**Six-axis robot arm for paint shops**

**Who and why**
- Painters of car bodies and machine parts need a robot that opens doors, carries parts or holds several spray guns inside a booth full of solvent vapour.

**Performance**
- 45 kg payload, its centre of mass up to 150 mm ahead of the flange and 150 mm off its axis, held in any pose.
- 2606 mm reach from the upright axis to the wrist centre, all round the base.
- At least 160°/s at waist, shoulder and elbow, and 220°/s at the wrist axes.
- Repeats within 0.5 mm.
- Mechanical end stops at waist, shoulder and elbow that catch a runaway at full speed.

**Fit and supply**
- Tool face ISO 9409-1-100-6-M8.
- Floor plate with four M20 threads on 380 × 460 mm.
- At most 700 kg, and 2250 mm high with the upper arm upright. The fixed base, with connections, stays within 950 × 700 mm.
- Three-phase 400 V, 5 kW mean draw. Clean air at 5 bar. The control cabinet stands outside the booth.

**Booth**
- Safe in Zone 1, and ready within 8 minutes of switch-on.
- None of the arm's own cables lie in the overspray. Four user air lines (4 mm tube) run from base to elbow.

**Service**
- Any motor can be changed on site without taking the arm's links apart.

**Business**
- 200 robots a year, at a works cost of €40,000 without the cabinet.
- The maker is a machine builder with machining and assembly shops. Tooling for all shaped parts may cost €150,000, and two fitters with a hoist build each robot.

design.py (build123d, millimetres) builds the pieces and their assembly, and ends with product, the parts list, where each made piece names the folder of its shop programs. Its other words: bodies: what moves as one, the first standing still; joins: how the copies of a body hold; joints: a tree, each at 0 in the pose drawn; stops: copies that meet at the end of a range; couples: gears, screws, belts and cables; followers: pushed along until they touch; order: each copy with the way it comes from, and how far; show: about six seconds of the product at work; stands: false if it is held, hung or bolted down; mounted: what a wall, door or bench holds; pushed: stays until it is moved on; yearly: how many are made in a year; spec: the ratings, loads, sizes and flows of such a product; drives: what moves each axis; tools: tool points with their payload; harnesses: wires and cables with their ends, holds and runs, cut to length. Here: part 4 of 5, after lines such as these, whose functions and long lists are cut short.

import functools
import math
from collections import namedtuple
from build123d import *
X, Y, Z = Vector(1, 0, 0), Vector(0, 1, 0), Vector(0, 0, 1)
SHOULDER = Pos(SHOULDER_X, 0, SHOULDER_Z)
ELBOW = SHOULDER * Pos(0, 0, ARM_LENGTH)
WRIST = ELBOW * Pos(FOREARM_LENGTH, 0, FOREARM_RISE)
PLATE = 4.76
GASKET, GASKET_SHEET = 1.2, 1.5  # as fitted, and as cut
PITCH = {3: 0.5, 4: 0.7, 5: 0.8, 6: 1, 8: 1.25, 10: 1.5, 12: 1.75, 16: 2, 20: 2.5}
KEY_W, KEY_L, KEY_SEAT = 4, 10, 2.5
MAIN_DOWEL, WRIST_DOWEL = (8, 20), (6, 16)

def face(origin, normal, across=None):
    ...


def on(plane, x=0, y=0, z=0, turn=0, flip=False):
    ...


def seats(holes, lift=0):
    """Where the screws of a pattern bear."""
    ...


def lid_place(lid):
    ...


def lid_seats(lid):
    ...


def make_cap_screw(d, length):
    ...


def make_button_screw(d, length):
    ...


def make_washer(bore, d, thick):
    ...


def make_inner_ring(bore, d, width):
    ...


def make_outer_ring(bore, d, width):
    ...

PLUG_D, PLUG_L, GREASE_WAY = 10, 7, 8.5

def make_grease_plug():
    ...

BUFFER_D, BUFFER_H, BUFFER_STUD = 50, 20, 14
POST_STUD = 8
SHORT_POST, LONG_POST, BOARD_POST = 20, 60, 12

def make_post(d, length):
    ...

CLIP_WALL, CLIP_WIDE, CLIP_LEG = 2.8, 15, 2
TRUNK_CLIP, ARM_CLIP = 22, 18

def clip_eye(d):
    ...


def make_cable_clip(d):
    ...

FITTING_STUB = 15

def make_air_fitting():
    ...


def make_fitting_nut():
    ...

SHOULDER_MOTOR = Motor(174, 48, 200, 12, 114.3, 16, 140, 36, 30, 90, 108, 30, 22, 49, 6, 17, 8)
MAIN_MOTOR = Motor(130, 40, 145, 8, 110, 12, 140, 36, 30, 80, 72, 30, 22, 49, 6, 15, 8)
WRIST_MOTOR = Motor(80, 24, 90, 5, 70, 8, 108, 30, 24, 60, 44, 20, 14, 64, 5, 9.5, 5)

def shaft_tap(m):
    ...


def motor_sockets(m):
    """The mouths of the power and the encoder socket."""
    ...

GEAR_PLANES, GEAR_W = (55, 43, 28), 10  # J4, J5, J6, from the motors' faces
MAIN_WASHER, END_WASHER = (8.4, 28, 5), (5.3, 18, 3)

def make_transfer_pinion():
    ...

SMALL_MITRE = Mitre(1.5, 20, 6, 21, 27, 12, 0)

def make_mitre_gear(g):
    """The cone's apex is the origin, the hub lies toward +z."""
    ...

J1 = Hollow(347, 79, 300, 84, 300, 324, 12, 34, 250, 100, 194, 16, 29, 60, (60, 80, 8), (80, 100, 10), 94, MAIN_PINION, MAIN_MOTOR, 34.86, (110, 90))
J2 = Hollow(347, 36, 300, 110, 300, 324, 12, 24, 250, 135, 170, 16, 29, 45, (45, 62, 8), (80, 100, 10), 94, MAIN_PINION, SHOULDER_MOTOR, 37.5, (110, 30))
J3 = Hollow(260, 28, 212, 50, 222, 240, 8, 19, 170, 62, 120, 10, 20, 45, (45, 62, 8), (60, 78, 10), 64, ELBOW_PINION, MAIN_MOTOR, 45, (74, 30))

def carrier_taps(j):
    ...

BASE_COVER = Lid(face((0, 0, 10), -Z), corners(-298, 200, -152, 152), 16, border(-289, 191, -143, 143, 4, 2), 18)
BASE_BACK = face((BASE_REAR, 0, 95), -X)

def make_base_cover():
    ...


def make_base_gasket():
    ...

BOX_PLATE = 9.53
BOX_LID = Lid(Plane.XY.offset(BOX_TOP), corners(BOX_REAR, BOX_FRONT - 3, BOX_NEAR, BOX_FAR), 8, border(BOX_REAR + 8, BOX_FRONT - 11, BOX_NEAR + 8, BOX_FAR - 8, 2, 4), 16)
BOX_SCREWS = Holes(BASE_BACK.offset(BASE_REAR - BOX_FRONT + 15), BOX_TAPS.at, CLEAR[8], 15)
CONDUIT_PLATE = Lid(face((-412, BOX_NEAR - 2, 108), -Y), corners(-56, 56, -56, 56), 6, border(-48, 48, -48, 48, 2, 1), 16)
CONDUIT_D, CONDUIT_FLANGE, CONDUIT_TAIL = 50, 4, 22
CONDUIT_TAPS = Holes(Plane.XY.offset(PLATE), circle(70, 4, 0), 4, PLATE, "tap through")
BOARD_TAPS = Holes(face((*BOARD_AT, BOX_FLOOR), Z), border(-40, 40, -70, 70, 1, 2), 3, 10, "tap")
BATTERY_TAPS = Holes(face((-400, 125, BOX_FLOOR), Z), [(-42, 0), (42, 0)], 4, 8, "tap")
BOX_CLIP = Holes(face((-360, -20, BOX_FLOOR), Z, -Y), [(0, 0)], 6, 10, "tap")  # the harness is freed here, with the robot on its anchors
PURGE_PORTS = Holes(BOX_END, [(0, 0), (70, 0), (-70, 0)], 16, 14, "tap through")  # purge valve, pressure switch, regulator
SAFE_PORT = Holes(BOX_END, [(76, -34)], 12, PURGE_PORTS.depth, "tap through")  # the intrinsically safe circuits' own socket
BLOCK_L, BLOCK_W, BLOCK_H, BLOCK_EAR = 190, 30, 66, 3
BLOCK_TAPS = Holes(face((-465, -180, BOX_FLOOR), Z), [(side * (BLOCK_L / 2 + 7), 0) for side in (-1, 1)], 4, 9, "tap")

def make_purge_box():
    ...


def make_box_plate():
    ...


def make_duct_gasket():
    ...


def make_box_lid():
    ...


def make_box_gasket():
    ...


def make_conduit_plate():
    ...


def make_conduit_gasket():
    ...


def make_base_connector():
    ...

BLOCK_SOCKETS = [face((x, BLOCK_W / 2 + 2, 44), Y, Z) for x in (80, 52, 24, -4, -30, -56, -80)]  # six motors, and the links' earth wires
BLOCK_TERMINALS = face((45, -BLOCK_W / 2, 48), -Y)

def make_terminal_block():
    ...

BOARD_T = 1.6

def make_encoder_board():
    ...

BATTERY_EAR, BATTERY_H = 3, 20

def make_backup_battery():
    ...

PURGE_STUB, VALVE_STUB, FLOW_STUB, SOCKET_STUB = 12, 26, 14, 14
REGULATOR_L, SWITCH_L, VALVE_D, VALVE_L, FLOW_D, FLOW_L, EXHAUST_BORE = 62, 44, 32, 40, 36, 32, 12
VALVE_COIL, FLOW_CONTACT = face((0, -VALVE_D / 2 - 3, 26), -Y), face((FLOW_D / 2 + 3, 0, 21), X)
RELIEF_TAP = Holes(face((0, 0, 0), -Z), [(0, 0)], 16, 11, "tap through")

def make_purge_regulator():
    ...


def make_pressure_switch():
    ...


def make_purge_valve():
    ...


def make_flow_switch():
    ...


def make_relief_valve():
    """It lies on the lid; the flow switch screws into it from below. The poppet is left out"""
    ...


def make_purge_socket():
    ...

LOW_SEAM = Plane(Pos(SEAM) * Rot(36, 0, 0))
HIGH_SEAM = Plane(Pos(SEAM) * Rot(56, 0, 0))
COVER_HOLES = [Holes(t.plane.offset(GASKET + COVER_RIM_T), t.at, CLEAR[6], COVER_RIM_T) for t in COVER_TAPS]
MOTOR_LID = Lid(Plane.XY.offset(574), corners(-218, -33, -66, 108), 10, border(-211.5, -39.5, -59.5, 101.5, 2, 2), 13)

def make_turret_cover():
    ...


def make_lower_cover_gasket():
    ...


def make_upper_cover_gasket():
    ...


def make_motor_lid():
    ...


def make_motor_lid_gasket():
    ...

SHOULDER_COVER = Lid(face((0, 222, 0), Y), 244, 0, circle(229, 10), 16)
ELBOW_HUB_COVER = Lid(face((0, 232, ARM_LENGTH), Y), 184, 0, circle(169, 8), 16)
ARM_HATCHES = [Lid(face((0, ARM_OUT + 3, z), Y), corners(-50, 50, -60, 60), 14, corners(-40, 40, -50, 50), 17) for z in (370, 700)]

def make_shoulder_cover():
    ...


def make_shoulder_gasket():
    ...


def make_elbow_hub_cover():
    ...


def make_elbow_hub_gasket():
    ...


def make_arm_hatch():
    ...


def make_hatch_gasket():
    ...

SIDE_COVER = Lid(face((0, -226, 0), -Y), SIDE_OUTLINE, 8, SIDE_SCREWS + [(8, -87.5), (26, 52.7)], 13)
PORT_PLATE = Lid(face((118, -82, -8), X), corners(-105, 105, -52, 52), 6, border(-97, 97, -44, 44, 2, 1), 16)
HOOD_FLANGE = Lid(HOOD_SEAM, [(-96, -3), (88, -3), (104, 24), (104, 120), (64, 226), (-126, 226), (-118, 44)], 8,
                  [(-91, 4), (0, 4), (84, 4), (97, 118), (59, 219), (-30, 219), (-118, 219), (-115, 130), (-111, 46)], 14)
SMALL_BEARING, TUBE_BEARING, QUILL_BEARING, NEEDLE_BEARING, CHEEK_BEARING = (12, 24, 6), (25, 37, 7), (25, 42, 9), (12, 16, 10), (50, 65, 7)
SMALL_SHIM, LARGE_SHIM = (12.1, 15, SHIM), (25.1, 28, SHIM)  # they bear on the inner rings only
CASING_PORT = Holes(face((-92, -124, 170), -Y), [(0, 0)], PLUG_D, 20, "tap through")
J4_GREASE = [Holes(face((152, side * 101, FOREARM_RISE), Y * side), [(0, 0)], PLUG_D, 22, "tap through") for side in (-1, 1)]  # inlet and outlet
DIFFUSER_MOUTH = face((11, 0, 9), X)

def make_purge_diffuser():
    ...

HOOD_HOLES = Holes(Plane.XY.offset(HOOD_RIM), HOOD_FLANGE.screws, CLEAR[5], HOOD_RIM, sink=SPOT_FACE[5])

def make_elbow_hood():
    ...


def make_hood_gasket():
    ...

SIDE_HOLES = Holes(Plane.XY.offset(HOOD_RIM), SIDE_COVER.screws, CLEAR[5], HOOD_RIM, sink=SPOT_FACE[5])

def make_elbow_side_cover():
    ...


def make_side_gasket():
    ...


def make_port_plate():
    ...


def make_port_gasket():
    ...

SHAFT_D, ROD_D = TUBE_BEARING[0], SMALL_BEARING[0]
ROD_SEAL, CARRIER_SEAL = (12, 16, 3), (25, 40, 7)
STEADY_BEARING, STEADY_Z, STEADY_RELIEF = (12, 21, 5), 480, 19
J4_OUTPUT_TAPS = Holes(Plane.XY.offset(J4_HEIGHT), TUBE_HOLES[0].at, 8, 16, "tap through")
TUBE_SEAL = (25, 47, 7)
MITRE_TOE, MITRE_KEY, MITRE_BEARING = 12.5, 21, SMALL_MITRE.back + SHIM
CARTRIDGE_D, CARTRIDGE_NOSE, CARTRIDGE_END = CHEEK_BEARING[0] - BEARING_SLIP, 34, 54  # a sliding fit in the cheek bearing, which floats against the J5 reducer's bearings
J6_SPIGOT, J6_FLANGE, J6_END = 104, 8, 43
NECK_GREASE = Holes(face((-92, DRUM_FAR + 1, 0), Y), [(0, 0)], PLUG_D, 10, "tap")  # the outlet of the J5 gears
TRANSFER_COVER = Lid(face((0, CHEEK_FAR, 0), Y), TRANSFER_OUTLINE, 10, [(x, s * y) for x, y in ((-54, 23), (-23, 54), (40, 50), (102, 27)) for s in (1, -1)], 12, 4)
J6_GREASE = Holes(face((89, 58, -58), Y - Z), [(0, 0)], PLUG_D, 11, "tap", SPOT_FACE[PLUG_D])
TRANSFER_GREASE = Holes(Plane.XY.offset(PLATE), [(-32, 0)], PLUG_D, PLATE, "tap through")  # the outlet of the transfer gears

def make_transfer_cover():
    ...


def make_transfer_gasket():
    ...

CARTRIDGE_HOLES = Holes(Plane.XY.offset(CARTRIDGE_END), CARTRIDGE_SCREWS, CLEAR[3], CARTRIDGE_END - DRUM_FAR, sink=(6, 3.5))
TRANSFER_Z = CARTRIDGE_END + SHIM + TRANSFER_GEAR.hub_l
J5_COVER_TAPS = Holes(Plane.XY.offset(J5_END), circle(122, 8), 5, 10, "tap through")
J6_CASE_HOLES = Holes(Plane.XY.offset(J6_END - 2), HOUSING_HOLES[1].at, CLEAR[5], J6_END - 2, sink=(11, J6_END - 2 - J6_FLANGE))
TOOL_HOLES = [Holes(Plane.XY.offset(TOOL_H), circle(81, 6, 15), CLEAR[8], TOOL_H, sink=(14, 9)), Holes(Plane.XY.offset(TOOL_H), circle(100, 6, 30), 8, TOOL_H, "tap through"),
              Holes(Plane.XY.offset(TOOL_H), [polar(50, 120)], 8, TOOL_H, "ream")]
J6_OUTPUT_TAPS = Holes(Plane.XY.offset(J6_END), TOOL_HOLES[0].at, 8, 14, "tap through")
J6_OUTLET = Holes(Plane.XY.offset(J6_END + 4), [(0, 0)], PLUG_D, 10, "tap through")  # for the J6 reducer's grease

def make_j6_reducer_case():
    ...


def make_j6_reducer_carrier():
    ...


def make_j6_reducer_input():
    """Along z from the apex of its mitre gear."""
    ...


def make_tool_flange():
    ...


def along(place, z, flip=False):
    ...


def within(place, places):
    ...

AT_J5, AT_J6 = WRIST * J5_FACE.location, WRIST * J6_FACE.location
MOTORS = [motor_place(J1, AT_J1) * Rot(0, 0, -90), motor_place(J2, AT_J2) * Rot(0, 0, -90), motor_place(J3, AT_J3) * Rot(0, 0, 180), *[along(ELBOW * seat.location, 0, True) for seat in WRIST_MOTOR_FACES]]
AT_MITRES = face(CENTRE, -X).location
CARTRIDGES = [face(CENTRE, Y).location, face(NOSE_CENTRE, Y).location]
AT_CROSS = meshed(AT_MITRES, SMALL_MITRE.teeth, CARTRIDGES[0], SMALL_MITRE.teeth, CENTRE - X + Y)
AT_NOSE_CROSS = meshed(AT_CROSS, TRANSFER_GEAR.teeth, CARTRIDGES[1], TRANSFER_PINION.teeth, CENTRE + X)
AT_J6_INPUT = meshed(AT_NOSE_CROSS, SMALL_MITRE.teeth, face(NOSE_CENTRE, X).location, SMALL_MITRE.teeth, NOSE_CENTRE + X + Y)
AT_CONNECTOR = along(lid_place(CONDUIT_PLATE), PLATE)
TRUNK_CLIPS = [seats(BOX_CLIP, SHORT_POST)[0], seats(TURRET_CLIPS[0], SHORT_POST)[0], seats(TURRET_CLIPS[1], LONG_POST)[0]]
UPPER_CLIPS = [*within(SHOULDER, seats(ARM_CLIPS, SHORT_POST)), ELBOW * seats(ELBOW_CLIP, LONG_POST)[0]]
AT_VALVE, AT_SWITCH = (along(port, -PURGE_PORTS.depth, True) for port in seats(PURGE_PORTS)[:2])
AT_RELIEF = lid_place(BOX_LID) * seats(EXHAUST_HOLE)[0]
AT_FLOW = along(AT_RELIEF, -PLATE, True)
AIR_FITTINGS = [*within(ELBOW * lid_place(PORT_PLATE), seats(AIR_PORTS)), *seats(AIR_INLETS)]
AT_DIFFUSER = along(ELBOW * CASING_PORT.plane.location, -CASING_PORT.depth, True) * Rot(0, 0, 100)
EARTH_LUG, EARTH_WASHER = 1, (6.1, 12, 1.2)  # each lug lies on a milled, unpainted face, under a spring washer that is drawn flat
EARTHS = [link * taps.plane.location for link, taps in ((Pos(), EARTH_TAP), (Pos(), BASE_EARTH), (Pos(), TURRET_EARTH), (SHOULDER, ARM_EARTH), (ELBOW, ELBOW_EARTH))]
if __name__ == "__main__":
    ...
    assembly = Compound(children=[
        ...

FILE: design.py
        *[place * make_cap_screw(3, 20) for place in within(CARTRIDGES[1], seats(CARTRIDGE_HOLES))],  # Cartridge screw
        along(AT_NOSE_CROSS, TRANSFER_Z) * make_transfer_pinion(),  # Transfer pinion-1
        along(AT_MITRES, MITRE_BEARING) * make_outer_ring(*SMALL_BEARING),  # Small bearing outer ring-6
        along(AT_MITRES, MITRE_BEARING) * make_inner_ring(*SMALL_BEARING),  # Small bearing inner ring-6
        *[along(shaft, z) * make_washer(*SMALL_SHIM) for shaft in (AT_CROSS, AT_NOSE_CROSS) for z in (SMALL_MITRE.back, CARTRIDGE_END)],  # Small shim
        *[along(shaft, TRANSFER_Z + GEAR_W) * make_washer(*END_WASHER) for shaft in (AT_CROSS, AT_NOSE_CROSS)],  # End washer
        *[along(shaft, TRANSFER_Z + GEAR_W + END_WASHER[2]) * make_button_screw(5, 12) for shaft in (AT_CROSS, AT_NOSE_CROSS)],  # Cross shaft screw
        WRIST * TRANSFER_COVER.plane.location * make_transfer_gasket(),  # Transfer gasket-1
        WRIST * lid_place(TRANSFER_COVER) * make_transfer_cover(),  # Transfer cover-1
        *[place * make_button_screw(4, 12) for place in within(WRIST, lid_seats(TRANSFER_COVER))],  # Transfer cover screw
        AT_J6 * make_j6_reducer_case(),  # J6 reducer case-1
        AT_J6 * make_j6_reducer_carrier(),  # J6 reducer carrier-1
        AT_J6_INPUT * make_j6_reducer_input(),  # J6 reducer input-1
        AT_J6_INPUT * make_mitre_gear(SMALL_MITRE),  # Small mitre gear-4
        *[place * make_cap_screw(5, 20) for place in within(AT_J6, seats(J6_CASE_HOLES))],  # J6 case screw
        along(AT_J6, J6_END) * make_tool_flange(),  # Tool flange-1
        *[place * make_cap_screw(8, 20) for place in within(along(AT_J6, J6_END), seats(TOOL_HOLES[0]))],  # Flange screw
        WRIST * seats(J6_GREASE)[0] * make_grease_plug(),  # Grease plug-8
        ELBOW * J4_GREASE[0].plane.location * make_grease_plug(),  # Grease plug-9
        ELBOW * CASING_PORT.plane.location * make_grease_plug(),  # Grease plug-10
        ELBOW * J4_GREASE[1].plane.location * make_grease_plug(),  # Grease plug-11
        WRIST * NECK_GREASE.plane.location * make_grease_plug(),  # Grease plug-12
        WRIST * lid_place(TRANSFER_COVER) * seats(TRANSFER_GREASE)[0] * make_grease_plug(),  # Grease plug-13
        AT_J6 * J6_OUTLET.plane.location * make_grease_plug(),  # Grease plug-14
        AT_DIFFUSER * make_purge_diffuser(),  # Purge diffuser-1
        ELBOW * PORT_PLATE.plane.location * make_port_gasket(),  # Port gasket-1
        ELBOW * lid_place(PORT_PLATE) * make_port_plate(),  # Port plate-1
        *[place * make_air_fitting() for place in AIR_FITTINGS[:4]],  # Air fitting
        *[place * make_fitting_nut() for place in [along(fitting, -PLATE, True) for fitting in AIR_FITTINGS[:4]]],  # Fitting nut
        *[place * make_button_screw(5, 12) for place in within(ELBOW, lid_seats(PORT_PLATE))],  # Port plate screw
        BASE_BACK.location * make_duct_gasket(),  # Duct gasket-1
        along(BASE_BACK.location, GASKET) * make_box_plate(),  # Box plate-1
        along(BASE_BACK.location, GASKET + BOX_PLATE) * make_duct_gasket(),  # Duct gasket-2
        Location() * make_purge_box(),  # Purge box-1
        *[place * make_cap_screw(8, 40) for place in seats(BOX_SCREWS)],  # Box screw
        seats(BOX_CLIP)[0] * make_post(6, SHORT_POST),  # Short clip post-4
        TRUNK_CLIPS[0] * make_cable_clip(TRUNK_CLIP),  # Trunk cable clip-2
        along(TRUNK_CLIPS[0], CLIP_LEG) * make_cap_screw(6, 10),  # Clip screw-6
        *[place * make_air_fitting() for place in AIR_FITTINGS[4:]],  # Air fitting
        *[place * make_post(3, BOARD_POST) for place in seats(BOARD_TAPS)],  # Board post
        along(BOARD_TAPS.plane.location, BOARD_POST) * make_encoder_board(),  # Encoder board-1
        *[place * make_cap_screw(3, 8) for place in seats(BOARD_TAPS, BOARD_POST + BOARD_T)],  # Board screw
        BATTERY_TAPS.plane.location * make_backup_battery(),  # Backup battery-1
        *[place * make_cap_screw(4, 10) for place in seats(BATTERY_TAPS, BATTERY_EAR)],  # Battery screw
        BLOCK_TAPS.plane.location * make_terminal_block(),  # Terminal block-1
        *[place * make_cap_screw(4, 10) for place in seats(BLOCK_TAPS, BLOCK_EAR)],  # Block screw
        *[along(place, EARTH_LUG) * make_washer(*EARTH_WASHER) for place in EARTHS],  # Earth washer
        *[along(place, EARTH_LUG + EARTH_WASHER[2]) * make_cap_screw(6, 12) for place in EARTHS],  # Earth screw
        AT_VALVE * make_purge_valve(),  # Purge valve-1
        AT_SWITCH * make_pressure_switch(),  # Pressure switch-1
        seats(PURGE_PORTS)[2] * make_purge_regulator(),  # Purge regulator-1
        seats(SAFE_PORT)[0] * make_purge_socket(),  # Purge socket-1
        AT_FLOW * make_flow_switch(),  # Flow switch-1
        AT_RELIEF * make_relief_valve(),  # Relief valve-1
        lid_place(CONDUIT_PLATE) * make_conduit_plate(),  # Conduit plate-1
        AT_CONNECTOR * make_base_connector(),  # Base connector-1
        *[place * make_cap_screw(4, 8) for place in within(lid_place(CONDUIT_PLATE), seats(CONDUIT_TAPS, CONDUIT_FLANGE))],  # Connector screw
        CONDUIT_PLATE.plane.location * make_conduit_gasket(),  # Conduit gasket-1
        *[place * make_button_screw(5, 12) for place in lid_seats(CONDUIT_PLATE)],  # Conduit plate screw
        BASE_COVER.plane.location * make_base_gasket(),  # Base gasket-1
        lid_place(BASE_COVER) * make_base_cover(),  # Base cover-1
        *[place * make_button_screw(5, 12) for place in lid_seats(BASE_COVER)],  # Base cover screw
        BOX_LID.plane.location * make_box_gasket(),  # Box gasket-1
        lid_place(BOX_LID) * make_box_lid(),  # Box lid-1
        *[place * make_button_screw(5, 12) for place in lid_seats(BOX_LID)],  # Box lid screw
        MOTOR_LID.plane.location * make_motor_lid_gasket(),  # Motor lid gasket-1
        lid_place(MOTOR_LID) * make_motor_lid(),  # Motor lid-1
        *[place * make_button_screw(5, 12) for place in lid_seats(MOTOR_LID)],  # Motor lid screw
        LOW_SEAM.location * make_lower_cover_gasket(),  # Lower cover gasket-1
        HIGH_SEAM.location * make_upper_cover_gasket(),  # Upper cover gasket-1
        Location() * make_turret_cover(),  # Turret cover-1
        *[place * make_cap_screw(6, 16) for place in seats(COVER_HOLES[0])],  # Turret cover screw
        *[place * make_cap_screw(6, 16) for place in seats(COVER_HOLES[1])],  # Turret cover screw
        SHOULDER * SHOULDER_COVER.plane.location * make_shoulder_gasket(),  # Shoulder gasket-1
        SHOULDER * lid_place(SHOULDER_COVER) * make_shoulder_cover(),  # Shoulder cover-1
        *[place * make_button_screw(5, 12) for place in within(SHOULDER, lid_seats(SHOULDER_COVER))],  # Shoulder cover screw
        SHOULDER * ELBOW_HUB_COVER.plane.location * make_elbow_hub_gasket(),  # Elbow hub gasket-1
        SHOULDER * lid_place(ELBOW_HUB_COVER) * make_elbow_hub_cover(),  # Elbow hub cover-1
        *[place * make_button_screw(5, 12) for place in within(SHOULDER, lid_seats(ELBOW_HUB_COVER))],  # Elbow hub cover screw
        SHOULDER * ARM_HATCHES[0].plane.location * make_hatch_gasket(),  # Hatch gasket-1
        SHOULDER * lid_place(ARM_HATCHES[0]) * make_arm_hatch(),  # Arm hatch-1
        *[place * make_button_screw(5, 12) for place in within(SHOULDER, lid_seats(ARM_HATCHES[0]))],  # Arm hatch screw
        SHOULDER * ARM_HATCHES[1].plane.location * make_hatch_gasket(),  # Hatch gasket-2
        SHOULDER * lid_place(ARM_HATCHES[1]) * make_arm_hatch(),  # Arm hatch-2
        *[place * make_button_screw(5, 12) for place in within(SHOULDER, lid_seats(ARM_HATCHES[1]))],  # Arm hatch screw
        ELBOW * SIDE_COVER.plane.location * make_side_gasket(),  # Side gasket-1
        ELBOW * lid_place(SIDE_COVER) * make_elbow_side_cover(),  # Elbow side cover-1
        *[place * make_button_screw(5, 16) for place in within(ELBOW * lid_place(SIDE_COVER), seats(SIDE_HOLES))],  # Elbow side cover screw
        ELBOW * HOOD_FLANGE.plane.location * make_hood_gasket(),  # Hood gasket-1
        ELBOW * lid_place(HOOD_FLANGE) * make_elbow_hood(),  # Elbow hood-1
        *[place * make_button_screw(5, 16) for place in within(ELBOW * lid_place(HOOD_FLANGE), seats(HOOD_HOLES))],  # Elbow hood screw
    ])


# ---------------------------------------------------------------- the product
IRON, DUCTILE, A356, MILD, ALLOY = "cast iron", "ductile iron", "aluminium A356", "mild steel S235", "alloy steel 42CrMo4"
SHEET, BAR, FKM = "aluminium 5052-H32", "aluminium 6061-T6", "rubber FKM"
GREY, DARK, BRIGHT = "#9b9f9a paint", "#4a5253 paint", "aluminium"
STEEL, STAINLESS, RUBBER = "ground steel", "stainless steel", "black rubber"
MAIN_MOTOR_NAME = "AC servo motor 400 V 2.7 kW, 12 N m, 4500 rpm, 130 frame, keyed shaft 22 x 35 with M8 end thread and oil seal, with 18 N m brake and absolute encoder"
SHOULDER_MOTOR_NAME = "AC servo motor 400 V 5 kW, 30 N m, 4500 rpm, 174 frame, keyed shaft 22 x 35 with M8 end thread and oil seal, with 35 N m brake and absolute encoder"
WRIST_MOTOR_NAME = "AC servo motor 400 V 1 kW, 3.2 N m, 5000 rpm, 80 frame, keyed shaft 14 x 50 with M5 end thread and oil seal, with 4 N m brake and absolute encoder"
J1_REDUCER = "hollow cycloidal reducer, size 200C, 34.86:1, 1960 N m, with angular contact main bearings and centre gear"
J2_REDUCER = "hollow cycloidal reducer, size 500 (347 x 135, bore 60), 37.5:1, 4900 N m, with angular contact main bearings and centre gear"
J3_REDUCER = "hollow cycloidal reducer, size 120C, 45:1, 1200 N m, with angular contact main bearings and centre gear"
J4_RATIO, J5_RATIO, J6_RATIO = 35, 51, 81
J4_REDUCER = f"hollow cycloidal reducer, 204 mm, {J4_RATIO}:1, 410 N m, with angular contact main bearings and input gear"
J5_REDUCER = f"cycloidal reducer, 160 mm, {J5_RATIO}:1, 245 N m, with angular contact main bearings"
J6_REDUCER = f"cycloidal reducer, 142 mm, {J6_RATIO}:1, 167 N m, with angular contact main bearings"


def made(folder, material, finish):
    return {"folder": folder, "material": material, "finish": finish}


def thread(male, d, start, end):
    return {"male": male, "d": d, "pitch": PITCH[d], "from": list(start), "to": list(end)}


def bought(name, material, finish, grams, *patterns):
    threads = [thread(False, taps.d, on(taps.plane, *p).origin, on(taps.plane, *p, -taps.depth).origin) for taps in patterns for p in taps.at]
    return {"bought": name, "material": material, "finish": finish, "grams": grams, "threads": threads}


def stud(name, material, finish, grams, d, length):
    return {**bought(name, material, finish, grams), "threads": [thread(True, d, (0, 0, 0), (0, 0, -length))]}


def post(d, length, grams):
    piece = stud(f"hexagon standoff M{d} x {length}, male and female", "steel", "zinc steel", grams, d, POST_STUD)
    piece["threads"].append(thread(False, d, (0, 0, length), (0, 0, length - 10)))
    return piece


def sized(name, sizes, grams, material="steel", finish=STEEL):
    return bought(name.format(" x ".join(f"{size:g}" for size in sizes)), material, finish, grams)


def circlip(d, grams):
    return {**bought(f"retaining ring (circlip) DIN 471 for a {d} mm shaft", "spring steel", "blackened steel", grams), "flexible": True}


def copies(name, last, first=1):
    return [f"{name}-{k}" for k in range(first, last + 1)]


def axis_of(place):
    return Plane(place).z_dir


def step(way, travel, *put):
    return {"put": list(put), "from": list(way), "travel": travel}


def rings(bearing, k):
    return f"{bearing} outer ring-{k}", f"{bearing} inner ring-{k}"


def motor_group(axis, motor, k, *parts):
    """A motor with its pinion, washer and end screw."""
    return {"group": f"J{axis} motor", "steps": [{"put": [f"{motor} {part}-{k}" for part in ("stator", "rotor", "brake", "encoder")]}, *[step(axis_of(MOTORS[axis - 1]), 60, part) for part in parts]]}


def reducer_group(axis, way, bearing, k):
    """On the bench the bearing is pressed on to the centre gear by its inner ring, and the pin into the carrier, each over an anvil."""
    return {"group": f"J{axis} reducer", "steps": [
        {"put": [f"J{axis} {part}-1" for part in ("centre gear", "reducer carrier", "reducer case")]},
        step(way, 20, *rings(bearing, k)),
        step(-way, 15, f"Main diamond pin-{axis}")]}


def pipe_group(name, way, pipe, *bushes):
    return {"group": name, "steps": [{"put": [pipe]}, *[step(way * side, 16, bush) for side, bush in zip((-1, 1), bushes)]]}


def cartridge_group(name, k, shaft):
    """On the bench. A sleeve backs the first bearing's inner ring as the shaft goes in; then the shaft's free end stands on the anvil."""
    return {"group": name, "steps": [
        {"put": [f"Bearing cartridge-{k}"]},
        step(-Y, 25, *rings("Small bearing", 2 * k)),
        step(Y, 50, f"Cross shaft-{k}"),
        step(Y, 25, *rings("Small bearing", 2 * k + 1)),
        step(-Y, 20, f"Small shim-{2 * k + 1}"),
        step(Plane(shaft).x_dir, 5, f"Gear key-{2 * k + 3}"),
        step(-Y, 25, f"Small mitre gear-{k + 1}"),
        step(Y, 20, f"Small shim-{2 * k + 2}"),
        step(Plane(shaft).x_dir, 5, f"Gear key-{2 * k + 4}")]}


def hinge(name, fixed, moving, place, way=1, **more):
    return {"name": name, "type": "hinge", "on": fixed, "moves": moving, "at": list(place.position), "axis": list(axis_of(place) * way), **more}


def gears(follows, drive, ratio, *between, **more):
    return {"follows": follows, "drive": drive, "ratio": ratio, "between": list(between), **more}


def drive(joint, motor, k, rated, peak, speed, **more):
    return {"joint": joint, "by": [f"{motor} stator-{k}", f"{motor} rotor-{k}"], "rated": rated, "peak": peak, "speed": speed, "brake": True, **more}


# Supply. The controller stands in a cabinet outside the booth; its two-channel stop circuit and the pressure switch cut servo power, brakes and 24 V.
#   servo power   six-axis amplifier, 3 x 400 V: J1 and J3 8 A (24 A peak), J2 15 A (40 A peak, field weakened above 3000 rpm), J4 to J6 2.5 A (8 A peak);
#                 through the potted bushing to the terminal block, and by a plug for each motor (45 A contacts for J1 to J3, 9 A for the wrist) to its power socket
#   brakes        the amplifier's brake outputs, 90 V DC, 0.4 A each; two wires in each power plug
#   earth         a wire to each motor, and one each to a milled boss on box, base, turret, inner arm and elbow casing
#   24 V, 0.3 A   cabinet to the encoder board's J7, fused there
#   5 V, 0.5 A    the board's converter to the six encoders (J1 to J6), with one RS-485 pair each, which J7 passes on to the amplifier;
#                 every screen's drain wire has its own pin, and the board's ground plane is screwed to the box
#   6 V           intrinsically safe battery unit on J8 or J9, which are wired alike, through two diodes and a limiting resistor to the encoders' turn counters;
#                 the new unit goes on the free socket before the old one comes off, so the counts are kept while the lid is open and the 24 V is cut;
#                 for those seconds the units' own limiters let under 10 mA pass from the new one to the old
#   purge         pressure switch, flow switch and purge valve are intrinsically safe: blue wires to a socket of their own, for the cable from the cabinet's barriers
# Air. Before power comes on, the purge valve sends 150 l/min by hose to a diffuser beside the wrist motors. It sweeps elbow, arm, turret, base and box (90 l), and leaves by
# the flow switch and the relief valve. After 5 minutes above 120 l/min (600 l, over six volumes) the valve shuts, the relief valve closes, and the regulator keeps 2 kPa.
MOTOR_KINDS = [("Main motor encoder-1", MAIN_MOTOR, 16, 8), ("Shoulder motor encoder-1", SHOULDER_MOTOR, 12, 15), ("Main motor encoder-2", MAIN_MOTOR, 16, 8),
               *[(f"Wrist motor encoder-{k}", WRIST_MOTOR, 20, 2.5) for k in (3, 2, 1)]]
TAILS = [("waist motor", 140, 115), ("shoulder motor", 80, 85), ("elbow motor", 70, 70), ("wrist motors", 95, 105), ("wrist motors", 175, 165), ("wrist motors", 115, 90)]
CONTACTS = Plane(along(AT_CONNECTOR, -CONDUIT_TAIL, True))
ENCODER_PINS = [("+5V", 1, "red", 0.08), ("GND", 2, "black", 0.08), ("VBAT", 3, "orange", 0.001), ("SD{}_P", 4, "white", 0.02), ("SD{}_N", 5, "blue", 0.02), ("GND", 6, "grey", 0.001), ("GND", 7, "drain", 0)]
CABINET_NETS = [*(f"SD{k}_{side}" for k in range(1, 7) for side in "PN"), "+24V", "GND", "BAT_LOW", "GND", "GND"]  # the last is the screen
BONDS = [("base", 12), ("turret", 12), ("arm", 16), ("elbow", 16)]
BLOCK = BLOCK_TAPS.plane.location
TERMINALS = Plane(BLOCK * BLOCK_TERMINALS.location)


def end(copy, by, place, **more):
    place = Plane(place)
    return {"on": copy, "by": by, "at": list(place.origin), "out": list(place.z_dir), "row": list(place.x_dir), **more}


def clipped(copy, place, d):
    """The clamps are screwed down open, and are closed once the harness lies in them and each joint stands at the middle of its travel."""
    return {"by": copy, "at": list((place * Pos(clip_eye(d))).position), "along": list(Plane(place).y_dir), "after": "Earth screw-5"}


def lug(k):
    boss = Plane(EARTHS[k - 1])
    return {"on": f"Earth screw-{k}", "by": "ring M6", "at": list(boss.origin), "out": list(boss.x_dir), "row": list(boss.z_dir)}


def grid(plane, count, across, pitch):
    return {str(k + 1): list(on(plane, pitch * (k % across - (across - 1) / 2), pitch * (k // across - (count - 1) // across / 2)).origin) for k in range(count)}


def breakout(at, way):
    return {"at": list(at), "along": list(Vector(way).normalized())}


def sleeved(*via):
    return {"via": list(via), "cover": "braid"}


def power_plug(motor):
    return "Mini-Fit 2x3" if motor is WRIST_MOTOR else "Powerpole 2x3"


def power_cores(k):
    _, motor, gauge, amps = MOTOR_KINDS[k - 1]
    brake = 20 if motor is WRIST_MOTOR else 16
    cores = [(f"U{k}", gauge, "red", amps), (f"V{k}", gauge, "white", amps), (f"W{k}", gauge, "black", amps), ("PE", gauge, "green-yellow", 0), (f"BK{k}+", brake, "brown", 0.4), (f"BK{k}-", brake, "grey", 0.4)]
    return [(net, f"AWG{size} PTFE flex {colour}", load) for net, size, colour, load in cores]


POWER_CORES = [*(core for k in range(1, 7) for core in power_cores(k)), ("PE", "AWG12 PTFE flex green-yellow", 0)]

# Across J1, J2 and J3 the fine-stranded wires, cables and hoses lie loose and greased, so that each takes the twist alone over its whole free length.
HARNESSES = [
    {"name": "Arm harness", "after": "Conduit plate screw-6",

     "ends": {**{f"p{k + 1}": end("Terminal block-1", power_plug(motor), BLOCK * BLOCK_SOCKETS[k].location, keyed="coded housing") for k, (_, motor, *_) in enumerate(MOTOR_KINDS)},
              "earths": end("Terminal block-1", "Powerpole 2x2", BLOCK * BLOCK_SOCKETS[-1].location), **{f"{link} earth": lug(k + 2) for k, (link, _) in enumerate(BONDS)},
              "purge": end("Purge valve-1", "fitting", along(AT_VALVE, VALVE_L)), "diffuser": end("Purge diffuser-1", "fitting", AT_DIFFUSER * DIFFUSER_MOUTH.location),
              **{f"a{k + 1}": end(f"Air fitting-{k + 1}", "fitting", along(place, -FITTING_STUB, True), keyed="numbered") for k, place in enumerate(AIR_FITTINGS)},
              **{f"b{k}": {"board": "Encoder board-1", "ref": f"J{k}", "keyed": "numbered, and cut to reach only its own socket"} for k in range(1, 7)},
              **{f"{kind}{k + 1}": end(copy, plug, MOTORS[k] * mouth.location, keyed="coded housing") for k, (copy, motor, *_) in enumerate(MOTOR_KINDS)
                 for kind, plug, mouth in zip("me", (power_plug(motor), "Micro-Fit 2x4"), motor_sockets(motor))}},
     "holds": {"block": breakout((-462, -70, 90), Y), "box": breakout((-412, 0, 82), X), "board": breakout((-455, 35, 135), (0.7, -0.7, -0.6)), "inlets": breakout((-452, 75, 110), (0, -1, -0.5)),
               "base": clipped("Trunk cable clip-2", TRUNK_CLIPS[0], TRUNK_CLIP), "deck": clipped("Trunk cable clip-1", TRUNK_CLIPS[1], TRUNK_CLIP),
               "wall": clipped("Arm cable clip-1", TRUNK_CLIPS[2], ARM_CLIP),
               **{name: clipped(f"Arm cable clip-{k + 2}", UPPER_CLIPS[k], ARM_CLIP) for k, name in enumerate(("lower arm", "upper arm", "elbow"))},
               "turret": breakout((85, -148, 358), (1, -0.7, 0.1)), "waist motor": breakout((-85, -120, 455), (0, 1, 1)), "shoulder motor": breakout((105, -238, 402), (0, -1, 1)),
               "casing": breakout((165, -92, 1787), (-0.7, -0.2, 0.6)), "elbow motor": breakout((160, -130, 1725), (0.3, -1, -0.3)), "wrist motors": breakout((50, -80, 1845), (-1, 0, 0.4)),
               "outlets": breakout((200, -120, 1725), (0.6, 0.3, -0.7))},
     "runs": [*[[plug, length, "block"] for plug, length in zip(("p1", "p2", "p3", "p4", "p5", "p6", "earths"), (125, 105, 90, 90, 100, 115, 130))], sleeved("block", 95, "box"),
              ["base", 185, "base earth"], ["wall", 135, "turret earth"], ["lower arm", 100, "arm earth"], ["casing", 195, "elbow earth"],
              *[[f"b{k + 1}", length, "board"] for k, length in enumerate((90, 80, 80, 85, 95, 110))], ["board", 80, "box"],
              ["purge", 55, "inlets"], ["inlets", 95, "box"], ["casing", 125, [150, -125, 1785], "outlets"], ["casing", 155, "diffuser"],
              *[[f"a{k + 1}", length, "outlets" if k < 4 else "inlets"] for k, length in enumerate((75, 95, 120, 145, 120, 110, 110, 115))],
              ["box", 53, "base", 800, [-280, 0, 82], [-150, 0, 62], [-60, 0, 55], [-8, 0, 92], [0, 0, 150], [0, 0, 310], [-6, -30, 368], [0, -85, 368], "deck", 51, "turret"],
              sleeved("turret", 330, [85, -205, 368], [10, -220, 372], [-65, -180, 400], "waist motor"), ["turret", 110, "shoulder motor"],
              ["turret", 185, [165, -165, 395], "wall", 800, [155, -125, 550], [150, -60, 565], [150, 150, 565], [150, 196, 590], [150, 182, 680], [152, 170, 790], "lower arm"], sleeved("lower arm", 335, "upper arm"),
              ["upper arm", 775, [150, 170, 1520], [150, 190, 1640], [150, 205, 1700], [150, 150, 1715], [150, 30, 1712], [153, -60, 1708], "elbow", 41, "casing"],
              ["casing", 105, [135, -112, 1775], "elbow motor"], ["casing", 135, "wrist motors"],
              *[[hold, length, f"{kind}{k + 1}"] for k, (hold, *lengths) in enumerate(TAILS) for kind, length in zip("me", lengths)]],
     "wires": [*([net, f"p{k}.{pin + 1}", f"m{k}.{pin + 1}", *wire] for k in range(1, 7) for pin, (net, *wire) in enumerate(power_cores(k))),
               *(["PE", f"earths.{k + 1}", f"{link} earth.1", f"AWG{size} PTFE flex green-yellow", 0] for k, (link, size) in enumerate(BONDS))],
     "cables": [{"kind": "3x2x0.14 screened robot cable", "d": 4, "from": f"b{k}", "to": f"e{k}", "cores": [[net.format(k), str(pin), str(pin), colour, amps] for net, pin, colour, amps in ENCODER_PINS]}
                for k in range(1, 7)]
               + [{"kind": "PU hose 6x4", "d": 6, "from": "purge", "to": "diffuser"}, *({"kind": "PU hose 4x2.5", "d": 4, "from": f"a{k + 4}", "to": f"a{k}"} for k in range(1, 5))]},
    {"name": "Power leads", "after": "Conduit plate screw-6",
     "ends": {"bushing": end("Base connector-1", "lead", on(CONTACTS, 0, 6).location, pins=grid(on(CONTACTS, 0, 6), len(POWER_CORES), 8, 4)),
              "block": end("Terminal block-1", "ferrule", TERMINALS.location, pins=grid(TERMINALS, len(POWER_CORES), 10, 6.2))},
     "runs": [["bushing", 65, "block"]],
     "wires": [[net, f"bushing.{k + 1}", f"block.{k + 1}", *wire] for k, (net, *wire) in enumerate(POWER_CORES)]},
    {"name": "Earth lead", "after": "Conduit plate screw-6",
     "ends": {"bushing": end("Base connector-1", "lead", on(CONTACTS, -21).location), "box": lug(1)},
     "runs": [["bushing", 150, "box"]],
     "wires": [["PE", "bushing.1", "box.1", *POWER_CORES[-1][1:]]]},
    {"name": "Signal lead", "after": "Conduit plate screw-6",
     "ends": {"signals": end("Base connector-1", "lead", on(CONTACTS, 0, -19).location),
              "board": {"board": "Encoder board-1", "ref": "J7"}},
     "runs": [["signals", 345, [-430, -190, 150], [-500, -100, 150], "board"]],
     "cables": [{"kind": "8x2x0.14 screened cable", "d": 7.5, "from": "signals", "to": "board", "cores": [[net, str(k + 1), str(k + 1), ("white", "black")[k % 2] if k < 16 else "drain", 0.3] for k, net in enumerate(CABINET_NETS)]}]},
    {"name": "Battery lead", "after": "Conduit plate screw-6",
     "ends": {"battery": end("Backup battery-1", "lead", face(BATTERY_TAPS.plane.origin + (-34, 20, BATTERY_H / 2), -X).location), "board": {"board": "Encoder board-1", "ref": "J8"}},
     "runs": [{"via": ["battery", 150, [-500, 148, 85], "board"], "cover": "twisted"}],
     "wires": [["BAT+", "battery.1", "board.1", "AWG24 red", 0.01], ["GND", "battery.2", "board.2", "AWG24 black", 0.01]]},
    {"name": "Purge lead", "after": "Conduit plate screw-6",
     "ends": {"socket": end("Purge socket-1", "lead", along(seats(SAFE_PORT)[0], -SOCKET_STUB, True), pitch=1.5), "pressure": end("Pressure switch-1", "JST XH 3", along(AT_SWITCH, SWITCH_L)),
              "valve": end("Purge valve-1", "JST XH 2", AT_VALVE * VALVE_COIL.location), "flow": end("Flow switch-1", "JST XH 4", AT_FLOW * FLOW_CONTACT.location)},
     "holds": {"fork": breakout((-388, 105, 162), -Y)},
     "runs": [{"via": via, "cover": "blue sleeve"} for via in (["socket", 65, "fork"], ["fork", 55, "pressure"], ["fork", 130, "valve"], ["fork", 190, "flow"])],
     "wires": [[net, f"socket.{k + 1}", pin, "AWG24 blue", 0.03]
               for k, (net, pin) in enumerate((("PRESSURE_A", "pressure.1"), ("PRESSURE_B", "pressure.3"), ("VALVE+", "valve.1"), ("VALVE-", "valve.2"), ("FLOW_A", "flow.1"), ("FLOW_B", "flow.4")))]},
]

product = {
    "name": "Six-axis industrial robot arm for paint shops, 45 kg",
    "yearly": 200,
    "pieces": {
        "Turret": made("turret", DUCTILE, GREY),
        "Main pipe seal": bought("rotary shaft seal 60 x 80 x 8, type A, FKM", "rubber FKM", RUBBER, 35),
        "Main gear bearing outer ring": bought("thin section bearing 80 x 100 x 10, radial, C3, 15 kN", "bearing steel", STEEL, 75),
        "Main gear bearing inner ring": bought("thin section bearing 80 x 100 x 10, radial, C3, 15 kN", "bearing steel", STEEL, 65),
        "J1 reducer case": bought(J1_REDUCER, "steel", DARK, 22000),
        "J1 reducer carrier": bought(J1_REDUCER, "steel", "blackened steel", 30000, carrier_taps(J1)),
        "J1 centre gear": bought(J1_REDUCER, "steel", STEEL, 3600),
        "J1 case screw": {"bought": "ISO4762 M12x50"},
        "Base": made("base", IRON, DARK),
        "J1 output screw": {"bought": "ISO4762 M16x55"},
        "Main cable pipe": made("main_cable_pipe", "steel C45", STEEL),
        "Pipe screw": {"bought": "ISO4762 M5x12"},
        "Grease plug": stud("screw plug M10 with collar and captive seal, hexagon socket 5", "steel", STAINLESS, 8, PLUG_D, PLUG_L),
        "J2 reducer case": bought(J2_REDUCER, "steel", GREY, 22000),
        "J2 reducer carrier": bought(J2_REDUCER, "steel", "blackened steel", 40000, carrier_taps(J2)),
        "J2 centre gear": bought(J2_REDUCER, "steel", STEEL, 3600),
        "J2 case screw": {"bought": "ISO4762 M12x40"},
        "Shoulder pipe seal": sized("rotary shaft seal {}, type A, FKM", J2.seal, 35, FKM, RUBBER),
        "Shoulder cable pipe": made("shoulder_cable_pipe", "steel C45", STEEL),
        "Shoulder pipe bush": bought("push-in insulating conduit bush for a 39 mm bore", "PA6", "black plastic", 5),
        "J2 face seal": bought("V-ring face seal 300, FKM", "rubber FKM", RUBBER, 120),
        "Main motor stator": bought(MAIN_MOTOR_NAME, "steel", "black paint", 8200),
        "Main motor rotor": bought(MAIN_MOTOR_NAME, "steel", STEEL, 3300, shaft_tap(MAIN_MOTOR)),
        "Main motor brake": bought(MAIN_MOTOR_NAME, "steel", "dark grey paint", 2200),
        "Main motor encoder": bought(MAIN_MOTOR_NAME, "PBT-GF30", "#c0281e plastic", 400),
        "Main pinion": made("main_pinion", ALLOY, STEEL),
        "Pinion washer": sized("hardened shaft end washer {}", MAIN_WASHER, 22),
        "Pinion screw": {"bought": "ISO4762 M8x25"},
        "Main motor screw": {"bought": "ISO4762 M8x25"},
        "Short clip post": post(6, SHORT_POST, 13),
        "Trunk cable clip": bought(f"cushioned ratchet P-clamp for a harness, releasable, closed to {TRUNK_CLIP} mm", "zinc steel", RUBBER, 16),
        "Clip screw": {"bought": "ISO4762 M6x10"},
        "Shoulder motor stator": bought(SHOULDER_MOTOR_NAME, "steel", "black paint", 15500),
        "Shoulder motor rotor": bought(SHOULDER_MOTOR_NAME, "steel", STEEL, 7500, shaft_tap(SHOULDER_MOTOR)),
        "Shoulder motor brake": bought(SHOULDER_MOTOR_NAME, "steel", "dark grey paint", 4500),
        "Shoulder motor encoder": bought(SHOULDER_MOTOR_NAME, "PBT-GF30", "#c0281e plastic", 500),
        "Shoulder motor screw": {"bought": "ISO4762 M12x30"},
        "Long clip post": post(6, LONG_POST, 38),
        "Arm cable clip": bought(f"cushioned ratchet P-clamp for a harness, releasable, closed to {ARM_CLIP} mm", "zinc steel", RUBBER, 16),
        "Stop buffer": stud("rubber stop buffer 50 x 20 M10, one stud", "rubber", RUBBER, 85, 10, BUFFER_STUD),
        "Stop dog": made("stop_dog", ALLOY, GREY),
        "Dog screw": {"bought": "ISO4762 M12x40"},
        "Inner arm": made("inner_arm", DUCTILE, GREY),
        "J2 output screw": {"bought": "ISO4762 M16x55"},
        "Elbow casing": made("elbow_casing", A356, GREY),
        "Elbow pipe seal": bought("rotary shaft seal 45 x 62 x 8, type A, FKM", "rubber FKM", RUBBER, 35),
        "Elbow gear bearing outer ring": bought("thin section bearing 60 x 78 x 10, radial, C3, 11.4 kN", "bearing steel", STEEL, 58),
        "Elbow gear bearing inner ring": bought("thin section bearing 60 x 78 x 10, radial, C3, 11.4 kN", "bearing steel", STEEL, 45),
        "J3 reducer case": bought(J3_REDUCER, "steel", GREY, 8500),
        "J3 reducer carrier": bought(J3_REDUCER, "steel", "blackened steel", 9500, carrier_taps(J3)),
        "J3 centre gear": bought(J3_REDUCER, "steel", STEEL, 1500),
        "J3 case screw": {"bought": "ISO4762 M8x35"},
        "J3 face seal": bought("V-ring face seal 212, FKM", "rubber FKM", RUBBER, 120),
        "J3 output screw": {"bought": "ISO4762 M10x35"},
        "Elbow cable pipe": made("elbow_cable_pipe", "steel C45", STEEL),
        "Elbow pinion": made("elbow_pinion", ALLOY, STEEL),
        "Stop bar": made("stop_bar", ALLOY, "blackened steel"),
        "Stop slider": made("stop_slider", ALLOY, "blackened steel"),
        "Crush tube": made("crush_tube", MILD, "blackened steel"),
        "Buffer ring": bought("buffer ring 39 x 56 x 10 for a 40 mm bar, polyurethane 90 Shore A, bonded to a steel washer", "TPU", RUBBER, 38),
        "Stop bar screw": {"bought": "ISO4762 M6x30"},
        "Stop cover": made("stop_cover", MILD, DARK),
        "Stop cover screw": {"bought": "ISO7380 M5x12"},
        "Anchor washer": {"bought": "ISO7089 M20", "finish": "blackened steel"},
        "Anchor screw": bought("socket head anchor screw M20, 12.9, as long as the site's floor plate needs", "steel", "blackened steel", 190),
        "Main diamond pin": sized("diamond locating pin, {}, press-in shank, hardened and ground", MAIN_DOWEL, 6.5),
        "Wrist diamond pin": sized("diamond locating pin, {}, press-in shank, hardened and ground", WRIST_DOWEL, 3),
        "Main pipe bush": bought("push-in insulating conduit bush for a 54 mm bore", "PA6", "black plastic", 7),
        "Elbow pipe bush": bought("push-in insulating conduit bush for a 39 mm bore", "PA6", "black plastic", 5),
        "Blanking screw": {"bought": "ISO4762 M6x10", "finish": STAINLESS},
        "Small shim": sized("ground bearing shim {}", SMALL_SHIM, 0.3),
        "Large shim": sized("ground bearing shim {}", LARGE_SHIM, 0.5),
        "Rod circlip": circlip(ROD_D, 0.5),
        "Tube circlip": circlip(SHAFT_D, 1.9),
        "Small bearing outer ring": {"bought": "BEARING 6901"},
        "Small bearing inner ring": {"bought": "BEARING 6901"},
        "J6 drive rod": made("j6_drive_rod", "steel C45", STEEL),
        "Gear key": sized("parallel key DIN 6885 A {}", (KEY_W, KEY_W, KEY_L), 1.2),
        "J6 shaft gear": made("j6_shaft_gear", ALLOY, STEEL),
        "Wrist motor stator": bought(WRIST_MOTOR_NAME, "steel", "black paint", 2100),
        "Wrist motor rotor": bought(WRIST_MOTOR_NAME, "steel", STEEL, 900, shaft_tap(WRIST_MOTOR)),
        "Wrist motor brake": bought(WRIST_MOTOR_NAME, "steel", "dark grey paint", 600),
        "Wrist motor encoder": bought(WRIST_MOTOR_NAME, "PBT-GF30", "#c0281e plastic", 200),
        "Wrist pinion": made("wrist_pinion", ALLOY, STEEL),
        "J5 pinion": made("j5_pinion", ALLOY, STEEL),
        "J6 pinion": made("j6_pinion", ALLOY, STEEL),
        "End washer": sized("hardened shaft end washer {}", END_WASHER, 5.5),
        "Wrist pinion screw": {"bought": "ISO4762 M5x12"},
        "Wrist motor screw": {"bought": "ISO4762 M5x16"},
        "J5 drive tube": made("j5_drive_tube", "steel C45", STEEL),
        "J5 tube extension": made("j5_tube_extension", "steel C45", STEEL),
        "Steady bearing outer ring": sized("deep groove ball bearing {}, C3, sealed and greased for life, 1.9 kN", STEADY_BEARING, 4, "bearing steel"),
        "Steady bearing inner ring": sized("deep groove ball bearing {}, C3, sealed and greased for life, 1.9 kN", STEADY_BEARING, 2, "bearing steel"),
        "Rod retainer": made("rod_retainer", "stainless steel 304", STAINLESS),
        "Cheek retainer": made("cheek_retainer", "stainless steel 304", STAINLESS),
        "Retainer screw": {"bought": "ISO7380 M3x8"},
        "Needle bearing": bought("drawn cup needle bearing HK1210, 12 x 16 x 10", "bearing steel", STEEL, 4.6),
        "Rod seal": sized("needle bearing sealing ring {}, FKM", ROD_SEAL, 0.6, FKM, RUBBER),
        "J5 shaft gear": made("j5_shaft_gear", ALLOY, STEEL),
        "Tube bearing outer ring": {"bought": "BEARING 6805"},
        "Tube bearing inner ring": {"bought": "BEARING 6805"},
        "J4 reducer case": bought(J4_REDUCER, "steel", GREY, 5500),
        "J4 reducer carrier": bought(J4_REDUCER, "steel", BRIGHT, 7000, J4_OUTPUT_TAPS),
        "J4 input gear": bought(J4_REDUCER, "steel", STEEL, 650),
        "J4 case screw": {"bought": "ISO4762 M8x45"},
        "Carrier seal": sized("rotary shaft seal {}, type A, FKM", CARRIER_SEAL, 12, FKM, RUBBER),
        "J5 spline sleeve": made("j5_spline_sleeve", ALLOY, STEEL),
        "J6 spline sleeve": made("j6_spline_sleeve", ALLOY, STEEL),
        "Forearm tube": made("forearm_tube", BAR, GREY),
        "Tube root screw": {"bought": "ISO4762 M8x30"},
        "Clamp seat screw": {"bought": "ISO4762 M8x12", "finish": STAINLESS},
        "Wrist neck": made("wrist_neck", DUCTILE, GREY),
        "Neck seal": sized("rotary shaft seal {}, type A, FKM", TUBE_SEAL, 16, FKM, RUBBER),
        "Quill bearing outer ring": sized("deep groove ball bearing {}, C3, 7 kN", QUILL_BEARING, 24, "bearing steel"),
        "Quill bearing inner ring": sized("deep groove ball bearing {}, C3, 7 kN", QUILL_BEARING, 18, "bearing steel"),
        "J5 quill": made("j5_quill", ALLOY, STEEL),
        "J6 stub shaft": made("j6_stub_shaft", "steel C45", STEEL),
        "Neck screw": {"bought": "ISO4762 M6x25"},
        "Large mitre gear": bought("mitre gear, module 2, 26 teeth, case hardened, finished to order: bore ground to 24, 4 mm keyway", "steel", STEEL, 130),
        "Small mitre gear": bought("mitre gear, module 1.5, 20 teeth, bore 12 with 4 mm keyway, case hardened, bore ground", "steel", STEEL, 35),
        "End cap": bought("sealing end cap 62 x 7, rubber-covered steel", "rubber NBR", RUBBER, 25),
        "Wrist housing": made("wrist_housing", A356, GREY),
        "J5 reducer case": bought(J5_REDUCER, "steel", GREY, 2200, J5_COVER_TAPS),
        "J5 reducer carrier": bought(J5_REDUCER, "steel", STEEL, 2400),
        "J5 reducer input": bought(J5_REDUCER, "steel", STEEL, 270),
        "J5 case screw": {"bought": "ISO4762 M5x25", "finish": STAINLESS},
        "J5 carrier screw": {"bought": "ISO4762 M8x60"},
        "J5 cover": made("j5_cover", BAR, GREY),
        "J5 cover screw": {"bought": "ISO4762 M5x12"},
        "Cheek bearing outer ring": bought("thin section bearing 50 x 65 x 7, radial, C3, sealed, 6.1 kN", "bearing steel", STEEL, 28),
        "Cheek bearing inner ring": bought("thin section bearing 50 x 65 x 7, radial, C3, sealed, 6.1 kN", "bearing steel", STEEL, 24),
        "Bearing cartridge": made("bearing_cartridge", "steel C45", STEEL),
        "Cross shaft": made("cross_shaft", ALLOY, STEEL),
        "Cartridge screw": {"bought": "ISO4762 M3x20"},
        "Transfer gear": made("transfer_gear", ALLOY, STEEL),
        "Transfer pinion": made("transfer_pinion", ALLOY, STEEL),
        "Cross shaft screw": {"bought": "ISO7380 M5x12"},
        "Transfer gasket": made("transfer_gasket", FKM, RUBBER),
        "Transfer cover": made("transfer_cover", SHEET, GREY),
        "Transfer cover screw": {"bought": "ISO7380 M4x12", "finish": STAINLESS},
        "J6 reducer case": bought(J6_REDUCER, "steel", GREY, 1500),
        "J6 reducer carrier": bought(J6_REDUCER, "steel", "blackened steel", 2100, J6_OUTPUT_TAPS, J6_OUTLET),
        "J6 reducer input": bought(J6_REDUCER, "steel", STEEL, 50),
        "J6 case screw": {"bought": "ISO4762 M5x20", "finish": STAINLESS},
        "Tool flange": made("tool_flange", "steel C45", "blackened steel"),
        "Flange screw": {"bought": "ISO4762 M8x20"},
        "Purge diffuser": stud("air diffuser with push-in elbow for 6 mm tube, blind M10 stud", "brass", "nickel", 25, PLUG_D, 10),
        "Port gasket": made("port_gasket", FKM, RUBBER),
        "Port plate": made("port_plate", SHEET, BRIGHT),
        "Air fitting": stud("self-sealing push-in bulkhead union, 4 mm tube at both ends, M10, 10 bar", "brass", "nickel", 20, 10, FITTING_STUB),
        "Fitting nut": {"bought": "ISO4035 M10"},
        "Port plate screw": {"bought": "ISO7380 M5x12", "finish": STAINLESS},
        "Duct gasket": made("duct_gasket", FKM, RUBBER),
        "Box plate": made("box_plate", MILD, DARK),
        "Purge box": made("purge_box", A356, BRIGHT),
        "Box screw": {"bought": "ISO4762 M8x40"},
        "Board post": post(3, BOARD_POST, 2.5),
        "Encoder board": made("encoder_board", "FR4", "green plastic"),
        "Board screw": {"bought": "ISO4762 M3x8"},
        "Backup battery": bought("encoder backup battery unit, 4 x AA alkaline, 6 V 2.5 Ah, intrinsically safe (fuse and 100 ohm limiter potted in), with leads", "ABS", "black plastic", 125),
        "Battery screw": {"bought": "ISO4762 M4x10"},
        "Earth screw": {"bought": "ISO4762 M6x12"},
        "Earth washer": sized("serrated conical contact washer NF E 25-511, {}", EARTH_WASHER, 0.8, "spring steel", "zinc steel"),
        "Terminal block": bought("terminal block, 37 push-in terminals, 630 V 41 A, with four Powerpole and three Mini-Fit sockets", "PA6", "grey plastic", 450),
        "Block screw": {"bought": "ISO4762 M4x10"},
        "Purge valve": stud("solenoid purge valve, shut without current, intrinsically safe pilot 12 V 0.3 W, throttled to 150 l/min at 5 bar", "aluminium", BRIGHT, 120, 16, PURGE_PORTS.depth),
        "Purge regulator": stud("purge air regulator, 5 bar to 2 kPa", "aluminium", BRIGHT, 190, 16, PURGE_STUB),
        "Pressure switch": stud("pressure switch 200 Pa, intrinsically safe, with JST XH socket", "aluminium", BRIGHT, 140, 16, PURGE_STUB),
        "Flow switch": stud("air flow switch 120 l/min, intrinsically safe, with JST XH socket", "aluminium", BRIGHT, 80, 16, FLOW_STUB),
        "Relief valve": bought("purge relief valve, opens at 3 kPa, with spark arrester and face seal", "aluminium", BRIGHT, 380, RELIEF_TAP),
        "Purge socket": stud("panel socket M12, 6 poles, blue, sealed, with leads", "brass", "nickel", 20, 12, SOCKET_STUB),
        "Conduit plate": made("conduit_plate", SHEET, BRIGHT),
        "Base connector": bought("flameproof conduit bushing, 690 V, with 38 potted leads and a screened signal cable", "aluminium", "black paint", 260),
        "Connector screw": {"bought": "ISO4762 M4x8"},
        "Conduit gasket": made("conduit_gasket", FKM, RUBBER),
        "Conduit plate screw": {"bought": "ISO7380 M5x12", "finish": STAINLESS},
        "Base gasket": made("base_gasket", FKM, RUBBER),
        "Base cover": made("base_cover", MILD, DARK),
        "Base cover screw": {"bought": "ISO7380 M5x12", "finish": STAINLESS},
        "Box gasket": made("box_gasket", FKM, RUBBER),
        "Box lid": made("box_lid", SHEET, BRIGHT),
        "Box lid screw": {"bought": "ISO7380 M5x12", "finish": STAINLESS},
        "Motor lid gasket": made("motor_lid_gasket", FKM, RUBBER),
        "Motor lid": made("motor_lid", SHEET, GREY),
        "Motor lid screw": {"bought": "ISO7380 M5x12", "finish": STAINLESS},
        "Lower cover gasket": made("lower_cover_gasket", FKM, RUBBER),
        "Upper cover gasket": made("upper_cover_gasket", FKM, RUBBER),
        "Turret cover": made("turret_cover", A356, GREY),
        "Turret cover screw": {"bought": "ISO4762 M6x16", "finish": STAINLESS},
        "Shoulder gasket": made("shoulder_gasket", FKM, RUBBER),
        "Shoulder cover": made("shoulder_cover", SHEET, GREY),
        "Shoulder cover screw": {"bought": "ISO7380 M5x12", "finish": STAINLESS},
        "Elbow hub gasket": made("elbow_hub_gasket", FKM, RUBBER),
        "Elbow hub cover": made("elbow_hub_cover", SHEET, GREY),
        "Elbow hub cover screw": {"bought": "ISO7380 M5x12", "finish": STAINLESS},
        "Hatch gasket": made("hatch_gasket", FKM, RUBBER),
        "Arm hatch": made("arm_hatch", SHEET, GREY),
        "Arm hatch screw": {"bought": "ISO7380 M5x12", "finish": STAINLESS},
        "Side gasket": made("side_gasket", FKM, RUBBER),
        "Elbow side cover": made("elbow_side_cover", A356, GREY),
        "Elbow side cover screw": {"bought": "ISO7380 M5x16", "finish": STAINLESS},
        "Hood gasket": made("hood_gasket", FKM, RUBBER),
        "Elbow hood": made("elbow_hood", A356, BRIGHT),
        "Elbow hood screw": {"bought": "ISO7380 M5x16", "finish": STAINLESS},
    },
    "bodies": {
        "base": ["J1 reducer carrier-1", "Base-1", *copies("J1 output screw", 12), "Main cable pipe-1", *copies("Pipe screw", 4), "Duct gasket-1", "Box plate-1", "Duct gasket-2",
            "Purge box-1", *copies("Box screw", 4), "Short clip post-4", "Trunk cable clip-2", "Clip screw-6", *copies("Air fitting", 8, 5), *copies("Board post", 6),
            "Encoder board-1", *copies("Board screw", 6), "Backup battery-1", *copies("Battery screw", 2), *copies("Earth screw", 2), "Purge regulator-1", "Pressure switch-1", "Relief valve-1",
            "Purge valve-1", "Flow switch-1", "Purge socket-1", "Terminal block-1", *copies("Block screw", 2), "Main diamond pin-1", *copies("Main pipe bush", 2), "Grease plug-2", *copies("Earth washer", 2),
            "Stop bar-1", *copies("Crush tube", 2), *copies("Buffer ring", 2), *copies("Stop bar screw", 2), "Stop cover-1", *copies("Stop cover screw", 4), *copies("Anchor washer", 4), *copies("Anchor screw", 4),
            "Conduit plate-1", "Base connector-1", *copies("Connector screw", 4), "Conduit gasket-1", *copies("Conduit plate screw", 6), "Base gasket-1", "Base cover-1",
            *copies("Base cover screw", 12), "Box gasket-1", "Box lid-1", *copies("Box lid screw", 12)],
        "turret": ["Turret-1", "Main pipe seal-1", "Main gear bearing outer ring-1", "J1 reducer case-1", *copies("J1 case screw", 16), "Grease plug-1", "Grease plug-3",
            "Shoulder pipe seal-1", "Main gear bearing outer ring-2", "J2 reducer case-1", *copies("J2 case screw", 16), "J2 face seal-1",
            "Main motor stator-1", "Main motor brake-1", "Main motor encoder-1", *copies("Main motor screw", 4), "Short clip post-1", "Trunk cable clip-1", "Clip screw-1",
            "Shoulder motor stator-1", "Shoulder motor brake-1", "Shoulder motor encoder-1", *copies("Shoulder motor screw", 4), "Long clip post-1", "Arm cable clip-1",
            "Clip screw-2", "Stop buffer-1", "Stop dog-1", *copies("Dog screw", 2), "Motor lid gasket-1", "Motor lid-1", *copies("Motor lid screw", 8), "Lower cover gasket-1",
            "Upper cover gasket-1", "Turret cover-1", *copies("Turret cover screw", 17), "Stop buffer-4", *copies("Blanking screw", 3), "Earth screw-3", "Earth washer-3"],
        "stop slider": ["Stop slider-1"],
        "J1 centre gear": ["Main gear bearing inner ring-1", "J1 centre gear-1"],
        "J2 centre gear": ["Main gear bearing inner ring-2", "J2 centre gear-1"],
        "inner arm": ["J2 reducer carrier-1", "Inner arm-1", *copies("J2 output screw", 12), "Shoulder cable pipe-1", *copies("Pipe screw", 8, 5), "Short clip post-2", "Arm cable clip-2",
            "Clip screw-3", "Short clip post-3", "Arm cable clip-3", "Clip screw-4", "J3 reducer carrier-1", *copies("J3 output screw", 12), "Elbow cable pipe-1",
            *copies("Pipe screw", 12, 9), "Shoulder gasket-1", "Shoulder cover-1", *copies("Shoulder cover screw", 10), "Elbow hub gasket-1", "Elbow hub cover-1",
            *copies("Elbow hub cover screw", 8), "Hatch gasket-1", "Arm hatch-1", *copies("Arm hatch screw", 4), "Hatch gasket-2", "Arm hatch-2", *copies("Arm hatch screw", 8, 5),
            *copies("Main diamond pin", 3, 2), *copies("Shoulder pipe bush", 2), *copies("Elbow pipe bush", 2), "Earth screw-4", "Earth washer-4", "Grease plug-4", "Grease plug-6"],
        "J1 rotor": ["Main motor rotor-1", "Main pinion-1", "Pinion washer-1", "Pinion screw-1"],
        "J2 rotor": ["Shoulder motor rotor-1", "Main pinion-2", "Pinion washer-2", "Pinion screw-2"],
